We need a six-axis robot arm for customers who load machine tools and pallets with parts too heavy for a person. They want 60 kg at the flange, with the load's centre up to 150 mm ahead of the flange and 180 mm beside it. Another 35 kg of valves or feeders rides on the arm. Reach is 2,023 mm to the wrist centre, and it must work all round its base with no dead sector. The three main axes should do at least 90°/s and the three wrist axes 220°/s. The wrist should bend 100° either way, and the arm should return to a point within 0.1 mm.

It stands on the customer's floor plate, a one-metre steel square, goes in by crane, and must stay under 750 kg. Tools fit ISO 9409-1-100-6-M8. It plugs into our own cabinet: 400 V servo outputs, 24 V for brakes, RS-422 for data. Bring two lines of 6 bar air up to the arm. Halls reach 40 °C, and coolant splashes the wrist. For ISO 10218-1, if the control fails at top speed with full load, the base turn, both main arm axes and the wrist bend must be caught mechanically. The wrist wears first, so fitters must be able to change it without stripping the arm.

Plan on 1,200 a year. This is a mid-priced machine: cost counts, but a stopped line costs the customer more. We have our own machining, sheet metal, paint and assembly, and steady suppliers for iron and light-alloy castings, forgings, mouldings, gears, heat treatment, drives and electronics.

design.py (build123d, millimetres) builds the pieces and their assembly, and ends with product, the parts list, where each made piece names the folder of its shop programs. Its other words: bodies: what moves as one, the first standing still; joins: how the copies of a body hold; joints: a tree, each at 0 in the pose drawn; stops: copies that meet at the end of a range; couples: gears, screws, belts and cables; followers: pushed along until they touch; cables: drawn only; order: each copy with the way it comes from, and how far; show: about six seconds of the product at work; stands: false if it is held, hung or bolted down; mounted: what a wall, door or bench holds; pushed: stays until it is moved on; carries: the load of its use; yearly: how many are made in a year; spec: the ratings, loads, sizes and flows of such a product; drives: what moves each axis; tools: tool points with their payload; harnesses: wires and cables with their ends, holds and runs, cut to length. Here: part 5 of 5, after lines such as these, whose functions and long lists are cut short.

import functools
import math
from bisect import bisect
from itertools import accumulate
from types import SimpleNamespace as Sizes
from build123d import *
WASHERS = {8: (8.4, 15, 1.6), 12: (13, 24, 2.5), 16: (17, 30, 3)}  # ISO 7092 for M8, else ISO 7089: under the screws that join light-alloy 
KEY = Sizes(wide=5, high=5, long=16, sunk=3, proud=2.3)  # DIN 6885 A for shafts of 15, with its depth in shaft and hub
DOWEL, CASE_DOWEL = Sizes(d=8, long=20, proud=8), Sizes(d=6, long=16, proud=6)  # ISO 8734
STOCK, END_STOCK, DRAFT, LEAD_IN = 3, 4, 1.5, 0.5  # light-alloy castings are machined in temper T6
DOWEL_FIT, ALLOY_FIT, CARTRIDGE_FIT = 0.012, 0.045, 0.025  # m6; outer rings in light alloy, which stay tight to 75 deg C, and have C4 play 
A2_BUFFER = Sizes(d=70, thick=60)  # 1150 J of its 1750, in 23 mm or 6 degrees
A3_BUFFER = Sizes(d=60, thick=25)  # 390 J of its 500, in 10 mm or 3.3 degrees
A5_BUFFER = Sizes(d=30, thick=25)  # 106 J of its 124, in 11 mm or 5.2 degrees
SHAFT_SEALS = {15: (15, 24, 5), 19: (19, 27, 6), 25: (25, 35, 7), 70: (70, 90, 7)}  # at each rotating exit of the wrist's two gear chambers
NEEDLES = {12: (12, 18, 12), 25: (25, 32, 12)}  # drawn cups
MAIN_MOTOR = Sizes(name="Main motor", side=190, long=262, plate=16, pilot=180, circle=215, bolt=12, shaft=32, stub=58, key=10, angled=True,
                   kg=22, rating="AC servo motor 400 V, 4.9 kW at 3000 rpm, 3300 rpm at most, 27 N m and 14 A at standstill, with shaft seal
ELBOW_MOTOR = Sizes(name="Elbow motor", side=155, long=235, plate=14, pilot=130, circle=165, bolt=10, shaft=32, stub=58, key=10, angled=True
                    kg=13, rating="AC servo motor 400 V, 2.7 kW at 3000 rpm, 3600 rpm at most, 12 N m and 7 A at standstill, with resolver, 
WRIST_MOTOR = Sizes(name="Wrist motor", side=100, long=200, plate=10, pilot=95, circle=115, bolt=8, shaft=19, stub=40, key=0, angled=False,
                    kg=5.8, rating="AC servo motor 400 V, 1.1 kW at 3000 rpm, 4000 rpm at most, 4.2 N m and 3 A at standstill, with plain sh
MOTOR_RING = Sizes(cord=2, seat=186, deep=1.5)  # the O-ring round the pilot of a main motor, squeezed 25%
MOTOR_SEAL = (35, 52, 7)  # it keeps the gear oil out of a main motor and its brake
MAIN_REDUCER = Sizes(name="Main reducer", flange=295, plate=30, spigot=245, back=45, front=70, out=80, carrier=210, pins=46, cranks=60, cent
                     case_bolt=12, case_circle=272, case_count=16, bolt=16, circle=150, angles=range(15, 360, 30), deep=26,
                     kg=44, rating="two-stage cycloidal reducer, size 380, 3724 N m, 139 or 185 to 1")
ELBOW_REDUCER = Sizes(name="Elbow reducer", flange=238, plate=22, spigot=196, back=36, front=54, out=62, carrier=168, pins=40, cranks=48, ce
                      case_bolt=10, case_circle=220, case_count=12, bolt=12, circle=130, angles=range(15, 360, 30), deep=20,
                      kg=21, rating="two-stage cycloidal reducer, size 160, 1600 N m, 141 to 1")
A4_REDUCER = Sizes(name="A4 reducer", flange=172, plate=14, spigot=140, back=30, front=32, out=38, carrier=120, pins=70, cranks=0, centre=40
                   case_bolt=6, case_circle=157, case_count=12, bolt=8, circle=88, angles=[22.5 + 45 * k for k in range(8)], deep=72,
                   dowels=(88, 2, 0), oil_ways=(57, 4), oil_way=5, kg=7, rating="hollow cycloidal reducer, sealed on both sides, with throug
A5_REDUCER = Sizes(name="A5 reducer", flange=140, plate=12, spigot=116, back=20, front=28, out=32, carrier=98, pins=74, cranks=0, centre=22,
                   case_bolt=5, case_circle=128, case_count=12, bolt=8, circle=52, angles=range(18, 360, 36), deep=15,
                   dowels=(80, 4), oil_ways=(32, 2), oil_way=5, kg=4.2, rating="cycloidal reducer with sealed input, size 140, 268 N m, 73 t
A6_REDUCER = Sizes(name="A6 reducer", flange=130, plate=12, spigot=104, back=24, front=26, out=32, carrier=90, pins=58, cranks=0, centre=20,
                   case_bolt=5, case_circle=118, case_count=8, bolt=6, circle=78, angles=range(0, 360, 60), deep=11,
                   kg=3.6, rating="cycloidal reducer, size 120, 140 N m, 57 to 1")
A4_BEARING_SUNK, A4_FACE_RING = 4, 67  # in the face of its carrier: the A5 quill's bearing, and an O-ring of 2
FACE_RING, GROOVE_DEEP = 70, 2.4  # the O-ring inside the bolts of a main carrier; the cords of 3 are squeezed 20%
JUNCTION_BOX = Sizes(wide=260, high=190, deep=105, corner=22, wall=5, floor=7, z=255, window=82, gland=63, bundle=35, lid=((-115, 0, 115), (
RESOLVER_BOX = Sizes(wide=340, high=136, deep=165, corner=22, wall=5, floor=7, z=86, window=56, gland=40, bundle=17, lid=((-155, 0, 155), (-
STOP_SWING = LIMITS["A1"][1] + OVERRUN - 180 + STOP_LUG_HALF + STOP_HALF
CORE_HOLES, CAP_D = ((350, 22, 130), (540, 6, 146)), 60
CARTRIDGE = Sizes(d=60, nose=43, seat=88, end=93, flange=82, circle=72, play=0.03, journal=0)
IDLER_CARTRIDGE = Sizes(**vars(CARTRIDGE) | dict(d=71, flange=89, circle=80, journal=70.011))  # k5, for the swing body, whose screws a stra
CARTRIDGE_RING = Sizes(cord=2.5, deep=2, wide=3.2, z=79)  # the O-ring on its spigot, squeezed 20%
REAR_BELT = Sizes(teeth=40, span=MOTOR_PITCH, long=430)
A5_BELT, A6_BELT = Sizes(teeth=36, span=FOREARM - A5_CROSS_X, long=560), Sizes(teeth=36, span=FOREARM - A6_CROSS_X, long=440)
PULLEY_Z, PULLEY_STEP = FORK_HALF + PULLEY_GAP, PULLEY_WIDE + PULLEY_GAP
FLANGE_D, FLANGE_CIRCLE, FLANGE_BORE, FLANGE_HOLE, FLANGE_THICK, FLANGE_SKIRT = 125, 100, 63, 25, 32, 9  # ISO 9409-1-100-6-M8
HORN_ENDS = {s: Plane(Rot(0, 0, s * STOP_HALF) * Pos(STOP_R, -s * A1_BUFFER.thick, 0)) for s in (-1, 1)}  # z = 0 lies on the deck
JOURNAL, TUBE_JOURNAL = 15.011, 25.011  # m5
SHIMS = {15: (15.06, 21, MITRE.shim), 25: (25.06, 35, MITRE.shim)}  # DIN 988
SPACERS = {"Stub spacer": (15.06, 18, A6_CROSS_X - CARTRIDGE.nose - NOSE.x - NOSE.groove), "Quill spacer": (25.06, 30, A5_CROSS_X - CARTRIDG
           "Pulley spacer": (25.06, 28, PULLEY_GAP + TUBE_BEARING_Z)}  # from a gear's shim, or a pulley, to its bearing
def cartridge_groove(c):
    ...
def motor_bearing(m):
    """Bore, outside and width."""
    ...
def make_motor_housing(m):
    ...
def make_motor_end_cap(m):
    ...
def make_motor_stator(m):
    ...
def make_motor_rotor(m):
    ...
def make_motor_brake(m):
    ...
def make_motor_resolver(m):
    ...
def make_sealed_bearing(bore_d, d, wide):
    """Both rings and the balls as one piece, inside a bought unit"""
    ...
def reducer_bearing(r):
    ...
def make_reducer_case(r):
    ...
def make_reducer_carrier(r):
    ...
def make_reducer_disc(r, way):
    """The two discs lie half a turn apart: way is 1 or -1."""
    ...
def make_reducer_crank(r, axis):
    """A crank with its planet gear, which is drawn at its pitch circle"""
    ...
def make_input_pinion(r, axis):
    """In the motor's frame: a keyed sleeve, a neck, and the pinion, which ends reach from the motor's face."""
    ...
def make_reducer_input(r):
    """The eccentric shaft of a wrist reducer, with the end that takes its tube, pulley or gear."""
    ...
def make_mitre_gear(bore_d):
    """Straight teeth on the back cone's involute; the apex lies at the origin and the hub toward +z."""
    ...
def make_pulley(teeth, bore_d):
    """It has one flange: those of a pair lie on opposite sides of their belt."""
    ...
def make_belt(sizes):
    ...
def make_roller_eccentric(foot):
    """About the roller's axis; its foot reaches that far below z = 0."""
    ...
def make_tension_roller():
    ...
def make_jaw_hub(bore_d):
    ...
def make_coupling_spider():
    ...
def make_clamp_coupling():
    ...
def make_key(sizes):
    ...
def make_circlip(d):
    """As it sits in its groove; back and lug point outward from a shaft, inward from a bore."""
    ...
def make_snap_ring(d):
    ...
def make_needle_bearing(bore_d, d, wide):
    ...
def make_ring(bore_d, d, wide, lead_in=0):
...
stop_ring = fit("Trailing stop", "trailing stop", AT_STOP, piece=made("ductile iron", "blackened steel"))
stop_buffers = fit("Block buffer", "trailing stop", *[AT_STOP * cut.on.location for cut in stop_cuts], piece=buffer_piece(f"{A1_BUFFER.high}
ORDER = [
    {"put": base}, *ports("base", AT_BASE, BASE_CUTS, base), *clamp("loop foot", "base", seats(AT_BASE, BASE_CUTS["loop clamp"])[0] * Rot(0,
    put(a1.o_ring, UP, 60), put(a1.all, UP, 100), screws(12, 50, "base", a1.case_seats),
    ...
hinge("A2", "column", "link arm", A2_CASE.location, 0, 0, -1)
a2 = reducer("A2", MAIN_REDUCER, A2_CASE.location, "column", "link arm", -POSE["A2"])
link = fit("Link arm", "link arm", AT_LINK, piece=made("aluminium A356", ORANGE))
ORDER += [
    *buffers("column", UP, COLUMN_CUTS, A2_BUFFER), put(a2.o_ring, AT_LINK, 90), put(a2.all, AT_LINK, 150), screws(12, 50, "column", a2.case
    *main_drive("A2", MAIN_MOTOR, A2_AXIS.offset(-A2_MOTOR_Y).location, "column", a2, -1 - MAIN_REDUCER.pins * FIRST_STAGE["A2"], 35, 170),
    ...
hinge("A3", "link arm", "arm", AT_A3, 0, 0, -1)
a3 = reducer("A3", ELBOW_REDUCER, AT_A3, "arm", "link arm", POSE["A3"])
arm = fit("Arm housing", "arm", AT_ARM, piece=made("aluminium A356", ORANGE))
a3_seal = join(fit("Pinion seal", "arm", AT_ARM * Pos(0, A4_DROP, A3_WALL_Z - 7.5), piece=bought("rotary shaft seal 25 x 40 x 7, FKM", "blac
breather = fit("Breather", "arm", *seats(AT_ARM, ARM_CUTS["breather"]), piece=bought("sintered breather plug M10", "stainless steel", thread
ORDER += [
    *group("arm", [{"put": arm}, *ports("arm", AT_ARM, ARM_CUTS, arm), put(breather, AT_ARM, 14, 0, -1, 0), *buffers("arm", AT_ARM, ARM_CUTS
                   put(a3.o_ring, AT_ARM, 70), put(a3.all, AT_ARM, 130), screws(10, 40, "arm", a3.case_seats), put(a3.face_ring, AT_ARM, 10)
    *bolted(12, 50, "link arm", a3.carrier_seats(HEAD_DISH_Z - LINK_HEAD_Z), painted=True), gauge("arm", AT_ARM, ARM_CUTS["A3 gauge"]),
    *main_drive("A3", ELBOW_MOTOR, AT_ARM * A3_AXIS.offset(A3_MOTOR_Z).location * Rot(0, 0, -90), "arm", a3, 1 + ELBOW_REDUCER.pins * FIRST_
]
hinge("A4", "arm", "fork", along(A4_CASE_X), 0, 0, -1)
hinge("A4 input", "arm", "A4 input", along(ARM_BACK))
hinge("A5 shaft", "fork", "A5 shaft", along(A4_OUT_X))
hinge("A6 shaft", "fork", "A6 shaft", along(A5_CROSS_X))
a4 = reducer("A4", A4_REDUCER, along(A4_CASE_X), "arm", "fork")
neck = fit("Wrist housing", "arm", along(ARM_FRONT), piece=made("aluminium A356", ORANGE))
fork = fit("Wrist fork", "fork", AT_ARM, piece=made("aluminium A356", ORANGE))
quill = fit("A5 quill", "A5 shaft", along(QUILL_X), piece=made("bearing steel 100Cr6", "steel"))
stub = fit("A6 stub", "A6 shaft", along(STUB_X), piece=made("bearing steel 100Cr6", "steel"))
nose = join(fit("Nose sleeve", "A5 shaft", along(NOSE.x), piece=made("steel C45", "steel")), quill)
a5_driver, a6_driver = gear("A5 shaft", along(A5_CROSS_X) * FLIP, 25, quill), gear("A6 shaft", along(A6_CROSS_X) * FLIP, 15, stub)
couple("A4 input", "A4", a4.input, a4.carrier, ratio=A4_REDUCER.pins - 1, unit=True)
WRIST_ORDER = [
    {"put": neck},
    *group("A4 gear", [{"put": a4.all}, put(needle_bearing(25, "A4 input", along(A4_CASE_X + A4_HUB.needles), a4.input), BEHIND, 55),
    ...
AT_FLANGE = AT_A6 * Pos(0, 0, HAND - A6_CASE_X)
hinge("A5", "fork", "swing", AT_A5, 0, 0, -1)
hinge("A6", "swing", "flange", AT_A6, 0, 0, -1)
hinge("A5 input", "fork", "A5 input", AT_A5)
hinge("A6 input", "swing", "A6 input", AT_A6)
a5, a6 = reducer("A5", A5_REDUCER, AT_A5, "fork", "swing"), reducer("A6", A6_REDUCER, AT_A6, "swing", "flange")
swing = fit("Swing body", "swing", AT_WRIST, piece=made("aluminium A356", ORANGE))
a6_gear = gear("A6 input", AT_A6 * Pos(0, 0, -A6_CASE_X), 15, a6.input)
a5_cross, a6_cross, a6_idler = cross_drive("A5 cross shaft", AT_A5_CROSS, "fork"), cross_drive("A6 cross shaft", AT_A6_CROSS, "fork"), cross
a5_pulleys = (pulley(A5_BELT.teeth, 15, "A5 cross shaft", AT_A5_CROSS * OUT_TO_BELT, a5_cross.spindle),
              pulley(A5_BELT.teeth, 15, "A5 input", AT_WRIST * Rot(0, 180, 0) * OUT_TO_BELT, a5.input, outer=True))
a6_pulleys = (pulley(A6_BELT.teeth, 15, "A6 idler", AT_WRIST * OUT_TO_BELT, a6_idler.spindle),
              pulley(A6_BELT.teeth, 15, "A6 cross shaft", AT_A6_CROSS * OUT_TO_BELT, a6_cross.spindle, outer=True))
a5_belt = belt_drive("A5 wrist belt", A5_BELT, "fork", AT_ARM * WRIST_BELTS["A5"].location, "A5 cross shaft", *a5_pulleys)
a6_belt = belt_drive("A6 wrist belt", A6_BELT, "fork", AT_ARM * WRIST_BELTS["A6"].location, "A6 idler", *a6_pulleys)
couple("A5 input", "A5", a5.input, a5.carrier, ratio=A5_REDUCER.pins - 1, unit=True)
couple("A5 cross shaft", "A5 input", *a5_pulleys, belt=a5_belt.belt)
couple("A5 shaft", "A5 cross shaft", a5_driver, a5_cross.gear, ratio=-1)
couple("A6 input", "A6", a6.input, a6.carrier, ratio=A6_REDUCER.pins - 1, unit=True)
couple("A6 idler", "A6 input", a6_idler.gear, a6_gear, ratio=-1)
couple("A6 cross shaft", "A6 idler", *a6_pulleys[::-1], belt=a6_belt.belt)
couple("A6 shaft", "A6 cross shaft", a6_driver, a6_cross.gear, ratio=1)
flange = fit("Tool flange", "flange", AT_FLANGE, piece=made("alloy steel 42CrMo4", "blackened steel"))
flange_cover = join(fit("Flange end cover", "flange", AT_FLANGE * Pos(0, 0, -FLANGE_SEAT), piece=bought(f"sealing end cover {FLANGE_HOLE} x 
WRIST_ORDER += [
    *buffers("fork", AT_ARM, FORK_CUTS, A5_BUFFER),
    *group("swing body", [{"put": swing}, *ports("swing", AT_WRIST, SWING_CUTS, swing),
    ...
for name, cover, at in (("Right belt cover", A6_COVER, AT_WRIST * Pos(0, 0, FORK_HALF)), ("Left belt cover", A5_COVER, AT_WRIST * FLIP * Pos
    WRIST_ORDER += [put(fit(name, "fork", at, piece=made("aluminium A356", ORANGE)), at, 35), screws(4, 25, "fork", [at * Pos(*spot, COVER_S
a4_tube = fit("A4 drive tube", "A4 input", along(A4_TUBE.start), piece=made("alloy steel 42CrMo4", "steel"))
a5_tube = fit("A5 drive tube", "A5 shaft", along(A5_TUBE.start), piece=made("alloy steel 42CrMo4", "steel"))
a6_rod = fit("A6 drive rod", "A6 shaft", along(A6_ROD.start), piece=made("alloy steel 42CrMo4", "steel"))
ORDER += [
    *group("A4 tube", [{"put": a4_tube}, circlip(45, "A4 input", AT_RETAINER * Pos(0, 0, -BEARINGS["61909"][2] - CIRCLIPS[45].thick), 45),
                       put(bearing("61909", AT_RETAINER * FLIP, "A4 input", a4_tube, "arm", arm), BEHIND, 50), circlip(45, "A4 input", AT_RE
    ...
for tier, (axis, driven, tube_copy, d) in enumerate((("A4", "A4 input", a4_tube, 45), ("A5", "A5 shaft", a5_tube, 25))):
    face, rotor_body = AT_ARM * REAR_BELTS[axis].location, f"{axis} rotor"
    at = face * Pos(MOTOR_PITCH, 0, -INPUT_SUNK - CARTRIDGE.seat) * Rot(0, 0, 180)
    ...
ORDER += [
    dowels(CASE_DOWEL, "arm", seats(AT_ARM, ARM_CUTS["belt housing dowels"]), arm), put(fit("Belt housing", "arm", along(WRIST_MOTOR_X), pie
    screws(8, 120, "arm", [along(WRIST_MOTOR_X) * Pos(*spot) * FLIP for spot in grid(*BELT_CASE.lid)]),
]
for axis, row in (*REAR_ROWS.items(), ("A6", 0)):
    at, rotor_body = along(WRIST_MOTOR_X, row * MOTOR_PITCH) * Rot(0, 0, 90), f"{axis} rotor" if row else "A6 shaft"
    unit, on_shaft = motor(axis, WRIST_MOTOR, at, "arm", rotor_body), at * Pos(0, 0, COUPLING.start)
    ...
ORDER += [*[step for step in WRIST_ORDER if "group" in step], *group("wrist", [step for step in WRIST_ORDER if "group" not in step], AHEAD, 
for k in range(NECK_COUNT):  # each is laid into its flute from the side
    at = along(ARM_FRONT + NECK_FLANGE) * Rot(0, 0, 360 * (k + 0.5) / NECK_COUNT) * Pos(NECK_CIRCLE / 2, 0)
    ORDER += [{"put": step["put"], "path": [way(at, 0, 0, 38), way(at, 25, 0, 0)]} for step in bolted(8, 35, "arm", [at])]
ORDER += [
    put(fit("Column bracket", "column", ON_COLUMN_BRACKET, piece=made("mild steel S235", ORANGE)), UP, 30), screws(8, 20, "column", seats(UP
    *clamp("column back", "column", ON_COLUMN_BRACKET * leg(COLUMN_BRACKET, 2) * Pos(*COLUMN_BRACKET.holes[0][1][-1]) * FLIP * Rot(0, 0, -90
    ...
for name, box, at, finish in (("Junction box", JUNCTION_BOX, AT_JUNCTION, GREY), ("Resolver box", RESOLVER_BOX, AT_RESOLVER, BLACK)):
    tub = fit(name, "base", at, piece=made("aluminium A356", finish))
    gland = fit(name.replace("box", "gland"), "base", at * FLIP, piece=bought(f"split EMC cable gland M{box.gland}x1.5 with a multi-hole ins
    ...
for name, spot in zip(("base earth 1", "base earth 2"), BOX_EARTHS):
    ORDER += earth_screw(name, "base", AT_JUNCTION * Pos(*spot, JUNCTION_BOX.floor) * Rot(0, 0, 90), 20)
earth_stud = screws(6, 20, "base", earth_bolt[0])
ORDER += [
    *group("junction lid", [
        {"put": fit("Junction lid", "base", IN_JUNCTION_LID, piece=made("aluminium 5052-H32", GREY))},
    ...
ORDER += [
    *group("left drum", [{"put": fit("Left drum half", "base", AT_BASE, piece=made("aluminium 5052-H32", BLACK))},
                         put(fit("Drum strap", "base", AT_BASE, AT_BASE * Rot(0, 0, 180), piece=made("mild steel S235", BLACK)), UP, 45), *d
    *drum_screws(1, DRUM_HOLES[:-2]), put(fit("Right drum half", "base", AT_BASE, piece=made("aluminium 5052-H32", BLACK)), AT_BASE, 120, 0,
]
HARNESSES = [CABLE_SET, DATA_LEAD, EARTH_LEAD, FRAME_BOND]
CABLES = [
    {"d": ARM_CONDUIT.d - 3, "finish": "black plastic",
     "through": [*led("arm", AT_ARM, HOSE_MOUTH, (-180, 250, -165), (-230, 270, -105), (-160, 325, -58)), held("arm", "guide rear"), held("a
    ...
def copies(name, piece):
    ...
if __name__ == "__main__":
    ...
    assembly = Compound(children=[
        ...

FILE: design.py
        *copies("A4 reducer case", make_reducer_case(A4_REDUCER)),  # A4 reducer case
        *copies("A4 reducer eccentric shaft", make_reducer_input(A4_REDUCER)),  # A4 reducer eccentric shaft
        *copies("A4 reducer front disc", make_reducer_disc(A4_REDUCER, -1)),  # A4 reducer front disc
        *copies("A4 reducer input seal", make_lip_seal(*input_seal(A4_REDUCER))),  # A4 reducer input seal
        *copies("A4 reducer rear seal", make_lip_seal(*rear_seal(A4_REDUCER))),  # A4 reducer rear seal
        *copies("A4 reducer lip seal", make_lip_seal(*reducer_seal(A4_REDUCER))),  # A4 reducer lip seal
        *copies("A4 reducer rear disc", make_reducer_disc(A4_REDUCER, 1)),  # A4 reducer rear disc
        *copies("A5 reducer bearing", make_sealed_bearing(*reducer_bearing(A5_REDUCER))),  # A5 reducer bearing
        *copies("A5 reducer carrier", make_reducer_carrier(A5_REDUCER)),  # A5 reducer carrier
        *copies("A5 reducer case", make_reducer_case(A5_REDUCER)),  # A5 reducer case
        *copies("A5 reducer eccentric shaft", make_reducer_input(A5_REDUCER)),  # A5 reducer eccentric shaft
        *copies("A5 reducer front disc", make_reducer_disc(A5_REDUCER, -1)),  # A5 reducer front disc
        *copies("A5 reducer input seal", make_lip_seal(*input_seal(A5_REDUCER))),  # A5 reducer input seal
        *copies("A5 reducer lip seal", make_lip_seal(*reducer_seal(A5_REDUCER))),  # A5 reducer lip seal
        *copies("A5 reducer rear disc", make_reducer_disc(A5_REDUCER, 1)),  # A5 reducer rear disc
        *copies("A5 wrist belt", make_belt(A5_BELT)),  # A5 wrist belt
        *copies("A6 reducer bearing", make_sealed_bearing(*reducer_bearing(A6_REDUCER))),  # A6 reducer bearing
        *copies("A6 reducer carrier", make_reducer_carrier(A6_REDUCER)),  # A6 reducer carrier
        *copies("A6 reducer case", make_reducer_case(A6_REDUCER)),  # A6 reducer case
        *copies("A6 reducer eccentric shaft", make_reducer_input(A6_REDUCER)),  # A6 reducer eccentric shaft
        *copies("A6 reducer front disc", make_reducer_disc(A6_REDUCER, -1)),  # A6 reducer front disc
        *copies("A6 reducer lip seal", make_lip_seal(*reducer_seal(A6_REDUCER))),  # A6 reducer lip seal
        *copies("A6 reducer rear disc", make_reducer_disc(A6_REDUCER, 1)),  # A6 reducer rear disc
        *copies("A6 wrist belt", make_belt(A6_BELT)),  # A6 wrist belt
        *copies("Air union", make_bulkhead(16, 19, 16, 16, 6)),  # Air union
        *copies("Bearing 6002 inner ring", make_inner_ring(*BEARINGS["6002"])),  # Bearing 6002 inner ring
        *copies("Bearing 6002 outer ring", make_outer_ring(*BEARINGS["6002"])),  # Bearing 6002 outer ring
        *copies("Bearing 6005 inner ring", make_inner_ring(*BEARINGS["6005"])),  # Bearing 6005 inner ring
        *copies("Bearing 6005 outer ring", make_outer_ring(*BEARINGS["6005"])),  # Bearing 6005 outer ring
        *copies("Bearing 61805 inner ring", make_inner_ring(*BEARINGS["61805"])),  # Bearing 61805 inner ring
        *copies("Bearing 61805 outer ring", make_outer_ring(*BEARINGS["61805"])),  # Bearing 61805 outer ring
        *copies("Bearing 61814 inner ring", make_inner_ring(*BEARINGS["61814"])),  # Bearing 61814 inner ring
        *copies("Bearing 61814 outer ring", make_outer_ring(*BEARINGS["61814"])),  # Bearing 61814 outer ring
        *copies("Bearing 61909 inner ring", make_inner_ring(*BEARINGS["61909"])),  # Bearing 61909 inner ring
        *copies("Bearing 61909 outer ring", make_outer_ring(*BEARINGS["61909"])),  # Bearing 61909 outer ring
        *copies("Bearing 6902 inner ring", make_inner_ring(*BEARINGS["6902"])),  # Bearing 6902 inner ring
        *copies("Bearing 6902 outer ring", make_outer_ring(*BEARINGS["6902"])),  # Bearing 6902 outer ring
        *copies("Block buffer", make_block_buffer()),  # Block buffer
        *copies("Breather", make_breather()),  # Breather
        *copies("Buffer 30x25", make_buffer(A5_BUFFER)),  # Buffer 30x25
        *copies("Buffer 60x25", make_buffer(A3_BUFFER)),  # Buffer 60x25
        *copies("Buffer 70x60", make_buffer(A2_BUFFER)),  # Buffer 70x60
        *copies("Cable clip 24", make_cable_clip(24)),  # Cable clip 24

        *copies("Carrier O-ring", make_o_ring(FACE_RING)),  # Carrier O-ring
        *copies("Cartridge O-ring 60", make_o_ring(cartridge_groove(CARTRIDGE)[0], CARTRIDGE_RING.cord)),  # Cartridge O-ring 60
        *copies("Cartridge O-ring 71", make_o_ring(cartridge_groove(IDLER_CARTRIDGE)[0], CARTRIDGE_RING.cord)),  # Cartridge O-ring 71
        *copies("Circlip 15", make_circlip(15)),  # Circlip 15
        *copies("Circlip 28", make_circlip(28)),  # Circlip 28
        *copies("Circlip 37", make_snap_ring(37)),  # Circlip 37
        *copies("Circlip 45", make_circlip(45)),  # Circlip 45
        *copies("Circlip 47", make_circlip(47)),  # Circlip 47
        *copies("Clamp coupling", make_clamp_coupling()),  # Clamp coupling
        *copies("Coupling spider", make_coupling_spider()),  # Coupling spider
        *copies("Conduit clamp 48", make_conduit_clamp(48)),  # Conduit clamp 48
        *copies("Conduit clamp 60", make_conduit_clamp(60)),  # Conduit clamp 60
        *copies("Core hole cap", make_cap(CAP_D, 10)),  # Core hole cap
        *copies("Data socket", make_bulkhead(25, 30, 14, 22, 20)),  # Data socket
        *copies("Dowel 6x16", make_ring(0, CASE_DOWEL.d + DOWEL_FIT, CASE_DOWEL.long, LEAD_IN)),  # Dowel 6x16
        *copies("Dowel 8x20", make_ring(0, DOWEL.d + DOWEL_FIT, DOWEL.long, LEAD_IN)),  # Dowel 8x20
        *copies("Elbow motor bearing", make_sealed_bearing(*motor_bearing(ELBOW_MOTOR))),  # Elbow motor bearing
        *copies("Elbow motor brake", make_motor_brake(ELBOW_MOTOR)),  # Elbow motor brake
        *copies("Elbow motor end cap", make_motor_end_cap(ELBOW_MOTOR)),  # Elbow motor end cap
        *copies("Elbow motor housing", make_motor_housing(ELBOW_MOTOR)),  # Elbow motor housing
        *copies("Elbow motor resolver", make_motor_resolver(ELBOW_MOTOR)),  # Elbow motor resolver
        *copies("Elbow motor rotor", make_motor_rotor(ELBOW_MOTOR)),  # Elbow motor rotor
        *copies("Elbow motor stator", make_motor_stator(ELBOW_MOTOR)),  # Elbow motor stator
        *copies("Elbow reducer A3 crank", make_reducer_crank(ELBOW_REDUCER, "A3")),  # Elbow reducer A3 crank
        *copies("Elbow reducer A3 pinion", make_input_pinion(ELBOW_REDUCER, "A3")),  # Elbow reducer A3 pinion
        *copies("Elbow reducer O-ring", make_o_ring(ELBOW_REDUCER.spigot + 2)),  # Elbow reducer O-ring
        *copies("Elbow reducer bearing", make_sealed_bearing(*reducer_bearing(ELBOW_REDUCER))),  # Elbow reducer bearing
        *copies("Elbow reducer carrier", make_reducer_carrier(ELBOW_REDUCER)),  # Elbow reducer carrier
        *copies("Elbow reducer case", make_reducer_case(ELBOW_REDUCER)),  # Elbow reducer case
        *copies("Elbow reducer front disc", make_reducer_disc(ELBOW_REDUCER, -1)),  # Elbow reducer front disc
        *copies("Elbow reducer lip seal", make_lip_seal(*reducer_seal(ELBOW_REDUCER))),  # Elbow reducer lip seal
        *copies("Elbow reducer rear disc", make_reducer_disc(ELBOW_REDUCER, 1)),  # Elbow reducer rear disc
        *copies("Flange end cover", make_end_cover(FLANGE_HOLE, 7)),  # Flange end cover
        *copies("Fork O-ring", make_o_ring(A4_FACE_RING, MOTOR_RING.cord)),  # Fork O-ring
        *copies("Gauge cartridge 10", make_gauge_cartridge(10)),  # Gauge cartridge 10
        *copies("Gauge cartridge 35", make_gauge_cartridge(35)),  # Gauge cartridge 35
        *copies("Gauge cartridge 80", make_gauge_cartridge(80)),  # Gauge cartridge 80
        *copies("Jaw hub 15", make_jaw_hub(JOURNAL)),  # Jaw hub 15
        *copies("Jaw hub 19", make_jaw_hub(WRIST_MOTOR.shaft)),  # Jaw hub 19
        *copies("Junction gland", make_cable_gland(JUNCTION_BOX)),  # Junction gland
        *copies("Key", make_key(KEY)),  # Key
        *copies("Lock washer", make_ring(*LOCK_WASHER)),  # Lock washer
        *copies("Main motor O-ring", make_o_ring(MAIN_MOTOR.pilot, MOTOR_RING.cord)),  # Main motor O-ring
        *copies("Main motor bearing", make_sealed_bearing(*motor_bearing(MAIN_MOTOR))),  # Main motor bearing
        *copies("Main motor brake", make_motor_brake(MAIN_MOTOR)),  # Main motor brake
        *copies("Main motor end cap", make_motor_end_cap(MAIN_MOTOR)),  # Main motor end cap
        *copies("Main motor housing", make_motor_housing(MAIN_MOTOR)),  # Main motor housing
        *copies("Main motor resolver", make_motor_resolver(MAIN_MOTOR)),  # Main motor resolver
        *copies("Main motor rotor", make_motor_rotor(MAIN_MOTOR)),  # Main motor rotor
        *copies("Main motor shaft seal", make_lip_seal(*MOTOR_SEAL)),  # Main motor shaft seal
        *copies("Main motor stator", make_motor_stator(MAIN_MOTOR)),  # Main motor stator
        *copies("Main reducer A1 crank", make_reducer_crank(MAIN_REDUCER, "A1")),  # Main reducer A1 crank
        *copies("Main reducer A1 pinion", make_input_pinion(MAIN_REDUCER, "A1")),  # Main reducer A1 pinion
        *copies("Main reducer A2 crank", make_reducer_crank(MAIN_REDUCER, "A2")),  # Main reducer A2 crank
        *copies("Main reducer A2 pinion", make_input_pinion(MAIN_REDUCER, "A2")),  # Main reducer A2 pinion
        *copies("Main reducer O-ring", make_o_ring(MAIN_REDUCER.spigot + 2)),  # Main reducer O-ring
        *copies("Main reducer bearing", make_sealed_bearing(*reducer_bearing(MAIN_REDUCER))),  # Main reducer bearing
        *copies("Main reducer carrier", make_reducer_carrier(MAIN_REDUCER)),  # Main reducer carrier
        *copies("Main reducer case", make_reducer_case(MAIN_REDUCER)),  # Main reducer case
        *copies("Main reducer front disc", make_reducer_disc(MAIN_REDUCER, -1)),  # Main reducer front disc
        *copies("Main reducer lip seal", make_lip_seal(*reducer_seal(MAIN_REDUCER))),  # Main reducer lip seal
        *copies("Main reducer rear disc", make_reducer_disc(MAIN_REDUCER, 1)),  # Main reducer rear disc
        *copies("Mitre gear 15", make_mitre_gear(15)),  # Mitre gear 15
        *copies("Mitre gear 25", make_mitre_gear(25)),  # Mitre gear 25
        *copies("Motor belt", make_belt(REAR_BELT)),  # Motor belt
        *copies("Motor socket", make_motor_socket()),  # Motor socket
        *copies("Needle bearing 12", make_needle_bearing(*NEEDLES[12])),  # Needle bearing 12
        *copies("Needle bearing 25", make_needle_bearing(*NEEDLES[25])),  # Needle bearing 25
        *copies("Pinion seal", make_lip_seal(25, 40, 7)),  # Pinion seal
        *copies("Pulley 36x15", make_pulley(36, 15)),  # Pulley 36x15
        *copies("Pulley 40x15", make_pulley(40, 15)),  # Pulley 40x15
        *copies("Pulley 40x25", make_pulley(40, 25)),  # Pulley 40x25
        *copies("Pulley 40x45", make_pulley(40, 45)),  # Pulley 40x45
        *copies("Resolver gland", make_cable_gland(RESOLVER_BOX)),  # Resolver gland
        *copies("Screw plug", make_screw_plug()),  # Screw plug
        *copies("Shim 15", make_ring(*SHIMS[15])),  # Shim 15
        *copies("Shim 25", make_ring(*SHIMS[25])),  # Shim 25
        *copies("Shaft seal 15", make_shaft_seal(*SHAFT_SEALS[15])),  # Shaft seal 15
        *copies("Shaft seal 19", make_shaft_seal(*SHAFT_SEALS[19])),  # Shaft seal 19
        *copies("Shaft seal 25", make_shaft_seal(*SHAFT_SEALS[25])),  # Shaft seal 25
        *copies("Shaft seal 70", make_shaft_seal(*SHAFT_SEALS[70])),  # Shaft seal 70
        *copies("Pulley spacer", make_ring(*SPACERS["Pulley spacer"])),  # Pulley spacer
        *copies("Quill spacer", make_ring(*SPACERS["Quill spacer"])),  # Quill spacer
        *copies("Stub spacer", make_ring(*SPACERS["Stub spacer"])),  # Stub spacer
        *copies("Standoff", make_standoff()),  # Standoff
        *copies("Tall tension roller eccentric", make_roller_eccentric(PULLEY_STEP)),  # Tall tension roller eccentric
        *copies("Tall tension roller", make_tension_roller()),  # Tall tension roller
        *copies("Tension roller eccentric", make_roller_eccentric(0)),  # Tension roller eccentric
        *copies("Tension roller", make_tension_roller()),  # Tension roller
        *copies("Washer M12", make_ring(*WASHERS[12])),  # Washer M12
        *copies("Washer M16", make_ring(*WASHERS[16])),  # Washer M16
        *copies("Washer M8", make_ring(*WASHERS[8])),  # Washer M8
        *copies("Wrist motor bearing", make_sealed_bearing(*motor_bearing(WRIST_MOTOR))),  # Wrist motor bearing
        *copies("Wrist motor brake", make_motor_brake(WRIST_MOTOR)),  # Wrist motor brake
        *copies("Wrist motor end cap", make_motor_end_cap(WRIST_MOTOR)),  # Wrist motor end cap
        *copies("Wrist motor housing", make_motor_housing(WRIST_MOTOR)),  # Wrist motor housing
        *copies("Wrist motor resolver", make_motor_resolver(WRIST_MOTOR)),  # Wrist motor resolver
        *copies("Wrist motor rotor", make_motor_rotor(WRIST_MOTOR)),  # Wrist motor rotor
        *copies("Wrist motor stator", make_motor_stator(WRIST_MOTOR)),  # Wrist motor stator
        *copies("Button screw M4x12", make_screw("ISO7380", 4, 12)),  # Button screw M4x12
        *copies("Button screw M5x12", make_screw("ISO7380", 5, 12)),  # Button screw M5x12
        *copies("Button screw M6x12", make_screw("ISO7380", 6, 12)),  # Button screw M6x12
        *copies("Cap screw M10x30", make_screw("ISO4762", 10, 30)),  # Cap screw M10x30
        *copies("Cap screw M10x40", make_screw("ISO4762", 10, 40)),  # Cap screw M10x40
        *copies("Cap screw M12x35", make_screw("ISO4762", 12, 35)),  # Cap screw M12x35
        *copies("Cap screw M12x50", make_screw("ISO4762", 12, 50)),  # Cap screw M12x50
        *copies("Cap screw M16x60", make_screw("ISO4762", 16, 60)),  # Cap screw M16x60
        *copies("Cap screw M3x6", make_screw("ISO4762", 3, 6)),  # Cap screw M3x6
        *copies("Cap screw M3x8", make_screw("ISO4762", 3, 8)),  # Cap screw M3x8
        *copies("Cap screw M4x12", make_screw("ISO4762", 4, 12)),  # Cap screw M4x12
        *copies("Cap screw M4x16", make_screw("ISO4762", 4, 16)),  # Cap screw M4x16
        *copies("Cap screw M4x25", make_screw("ISO4762", 4, 25)),  # Cap screw M4x25
        *copies("Cap screw M5x12", make_screw("ISO4762", 5, 12)),  # Cap screw M5x12
        *copies("Cap screw M5x22", make_screw("ISO4762", 5, 22)),  # Cap screw M5x22
        *copies("Cap screw M5x25", make_screw("ISO4762", 5, 25)),  # Cap screw M5x25
        *copies("Cap screw M6x12", make_screw("ISO4762", 6, 12)),  # Cap screw M6x12
        *copies("Cap screw M6x16", make_screw("ISO4762", 6, 16)),  # Cap screw M6x16
        *copies("Cap screw M6x20", make_screw("ISO4762", 6, 20)),  # Cap screw M6x20
        *copies("Cap screw M6x25", make_screw("ISO4762", 6, 25)),  # Cap screw M6x25
        *copies("Cap screw M8x120", make_screw("ISO4762", 8, 120)),  # Cap screw M8x120
        *copies("Cap screw M8x16", make_screw("ISO4762", 8, 16)),  # Cap screw M8x16
        *copies("Cap screw M8x20", make_screw("ISO4762", 8, 20)),  # Cap screw M8x20
        *copies("Cap screw M8x25", make_screw("ISO4762", 8, 25)),  # Cap screw M8x25
        *copies("Cap screw M8x35", make_screw("ISO4762", 8, 35)),  # Cap screw M8x35
        *copies("Cap screw M8x45", make_screw("ISO4762", 8, 45)),  # Cap screw M8x45
        *copies("Cap screw M8x90", make_screw("ISO4762", 8, 90)),  # Cap screw M8x90
        *copies("Nut M16", make_nut(16)),  # Nut M16
        *copies("Nut M25", make_nut(25)),  # Nut M25
        *copies("Nut M4", make_nut(4)),  # Nut M4
        *copies("Nut M40", make_nut(40)),  # Nut M40
        *copies("Nut M6", make_nut(6)),  # Nut M6
        *copies("Nut M63", make_nut(63)),  # Nut M63
        *copies("Nut M8", make_nut(8)),  # Nut M8
        *copies("Painted screw M12x50", make_screw("ISO4762", 12, 50)),  # Painted screw M12x50
        *copies("Painted screw M16x60", make_screw("ISO4762", 16, 60)),  # Painted screw M16x60
        *copies("Set screw M4x4", make_screw("ISO4026", 4, 4)),  # Set screw M4x4
        *copies("Set screw M6x12", make_screw("ISO4026", 6, 12)),  # Set screw M6x12
        *copies("Set screw M6x6", make_screw("ISO4026", 6, 6)),  # Set screw M6x6
    ])

# Rated torques are the motor's at standstill times the ratio, less 15 to 20% of losses, or else the reducer's own rating.
# The rated load, 150 ahead of the flange and 180 beside it, asks 215 N m of A4 and A5 and 106 N m of A6; speeding up draws on the peak.
RATINGS = {"A1": (3000, 7400, 95), "A2": (3700, 9300, 102), "A3": (1400, 4000, 128), "A4": (230, 660, 260), "A5": (230, 660, 245), "A6": (140, 350, 322)}  # N m rated, N m peak, degrees a second
COUPLED = {"A5": {"with": "A4"}, "A6": {"with": "A4"}}  # the A6 motor also turns with A5

product = {
    "name": "Six-axis industrial robot, 60 kg",
    "yearly": 1200,
    "pieces": PIECES,
    "bodies": BODIES,
    "joins": JOINS,  # the ball bearing on the A4 tube sits on a k5 journal, drawn at its nominal size
    "joints": JOINTS,
    "couples": COUPLES,
    "followers": [{"joint": "trailing stop", "between": [copy, column[0]], "pushed": True} for copy in stop_buffers],
    # A1, A2, A3 and A5 meet their buffers only outside the controller's limits.
    "stops": [{"joint": "trailing stop", "at": s * STOP_SWING, "between": [copy, base[0]]} for s, copy in zip(HORN_ENDS, stop_buffers)],
    "drives": [{"joint": axis, "by": MOTORS[axis].stator + MOTORS[axis].rotor, "rated": rated, "peak": peak, "speed": speed, "brake": True, **COUPLED.get(axis, {})}
               for axis, (rated, peak, speed) in RATINGS.items()],
    "tools": [{"on": flange[0], "at": point(AT_FLANGE), "payload_kg": 60}],
    "harnesses": HARNESSES,
    "cables": CABLES,
    "order": ORDER,  # screws get thread locker, lids, covers and the wrist's seats liquid gasket, the main gears oil and the wrist's two chambers fluid grease to half their height, none of them drawn
    "show": [
        {"move": {"A1": 35, "A2": 50, "A3": -35, "A4": 0, "A5": 69, "A6": 0}, "seconds": 1.1},
        {"move": {"A1": 35, "A2": 80, "A3": -45, "A4": 0, "A5": 49, "A6": 90}, "seconds": 0.8},
        {"move": {"A1": 0, "A2": 40, "A3": -55, "A4": 90, "A5": -55, "A6": -90}, "seconds": 1.2},
        {"move": {"A1": -75, "A2": 88, "A3": -60, "A4": 0, "A5": 56, "A6": -270}, "seconds": 1.5},
        {"move": {"A1": 0, "A2": 0, "A3": 0, "A4": 0, "A5": 0, "A6": 0}, "seconds": 1.6},
    ],
    "carries": [{"on": flange, "newtons": 590}, {"on": arm, "newtons": 345}],  # the payload, and 35 kg on the arm
    "stands": False,
    "mounted": base,
    "spec": {"grams": 665000, "volts": 400, "mates": [[flange[0], "PCD 100"]],
             "flows": [{"of": "air", "bar": 6, "bore": 6, "in": point(inlet, 0, 0, 12), "out": point(outlet, 0, 0, 12)} for outlet, inlet in zip(PLACES["Air union"][:2], PLACES["Air union"][2:])]},
}
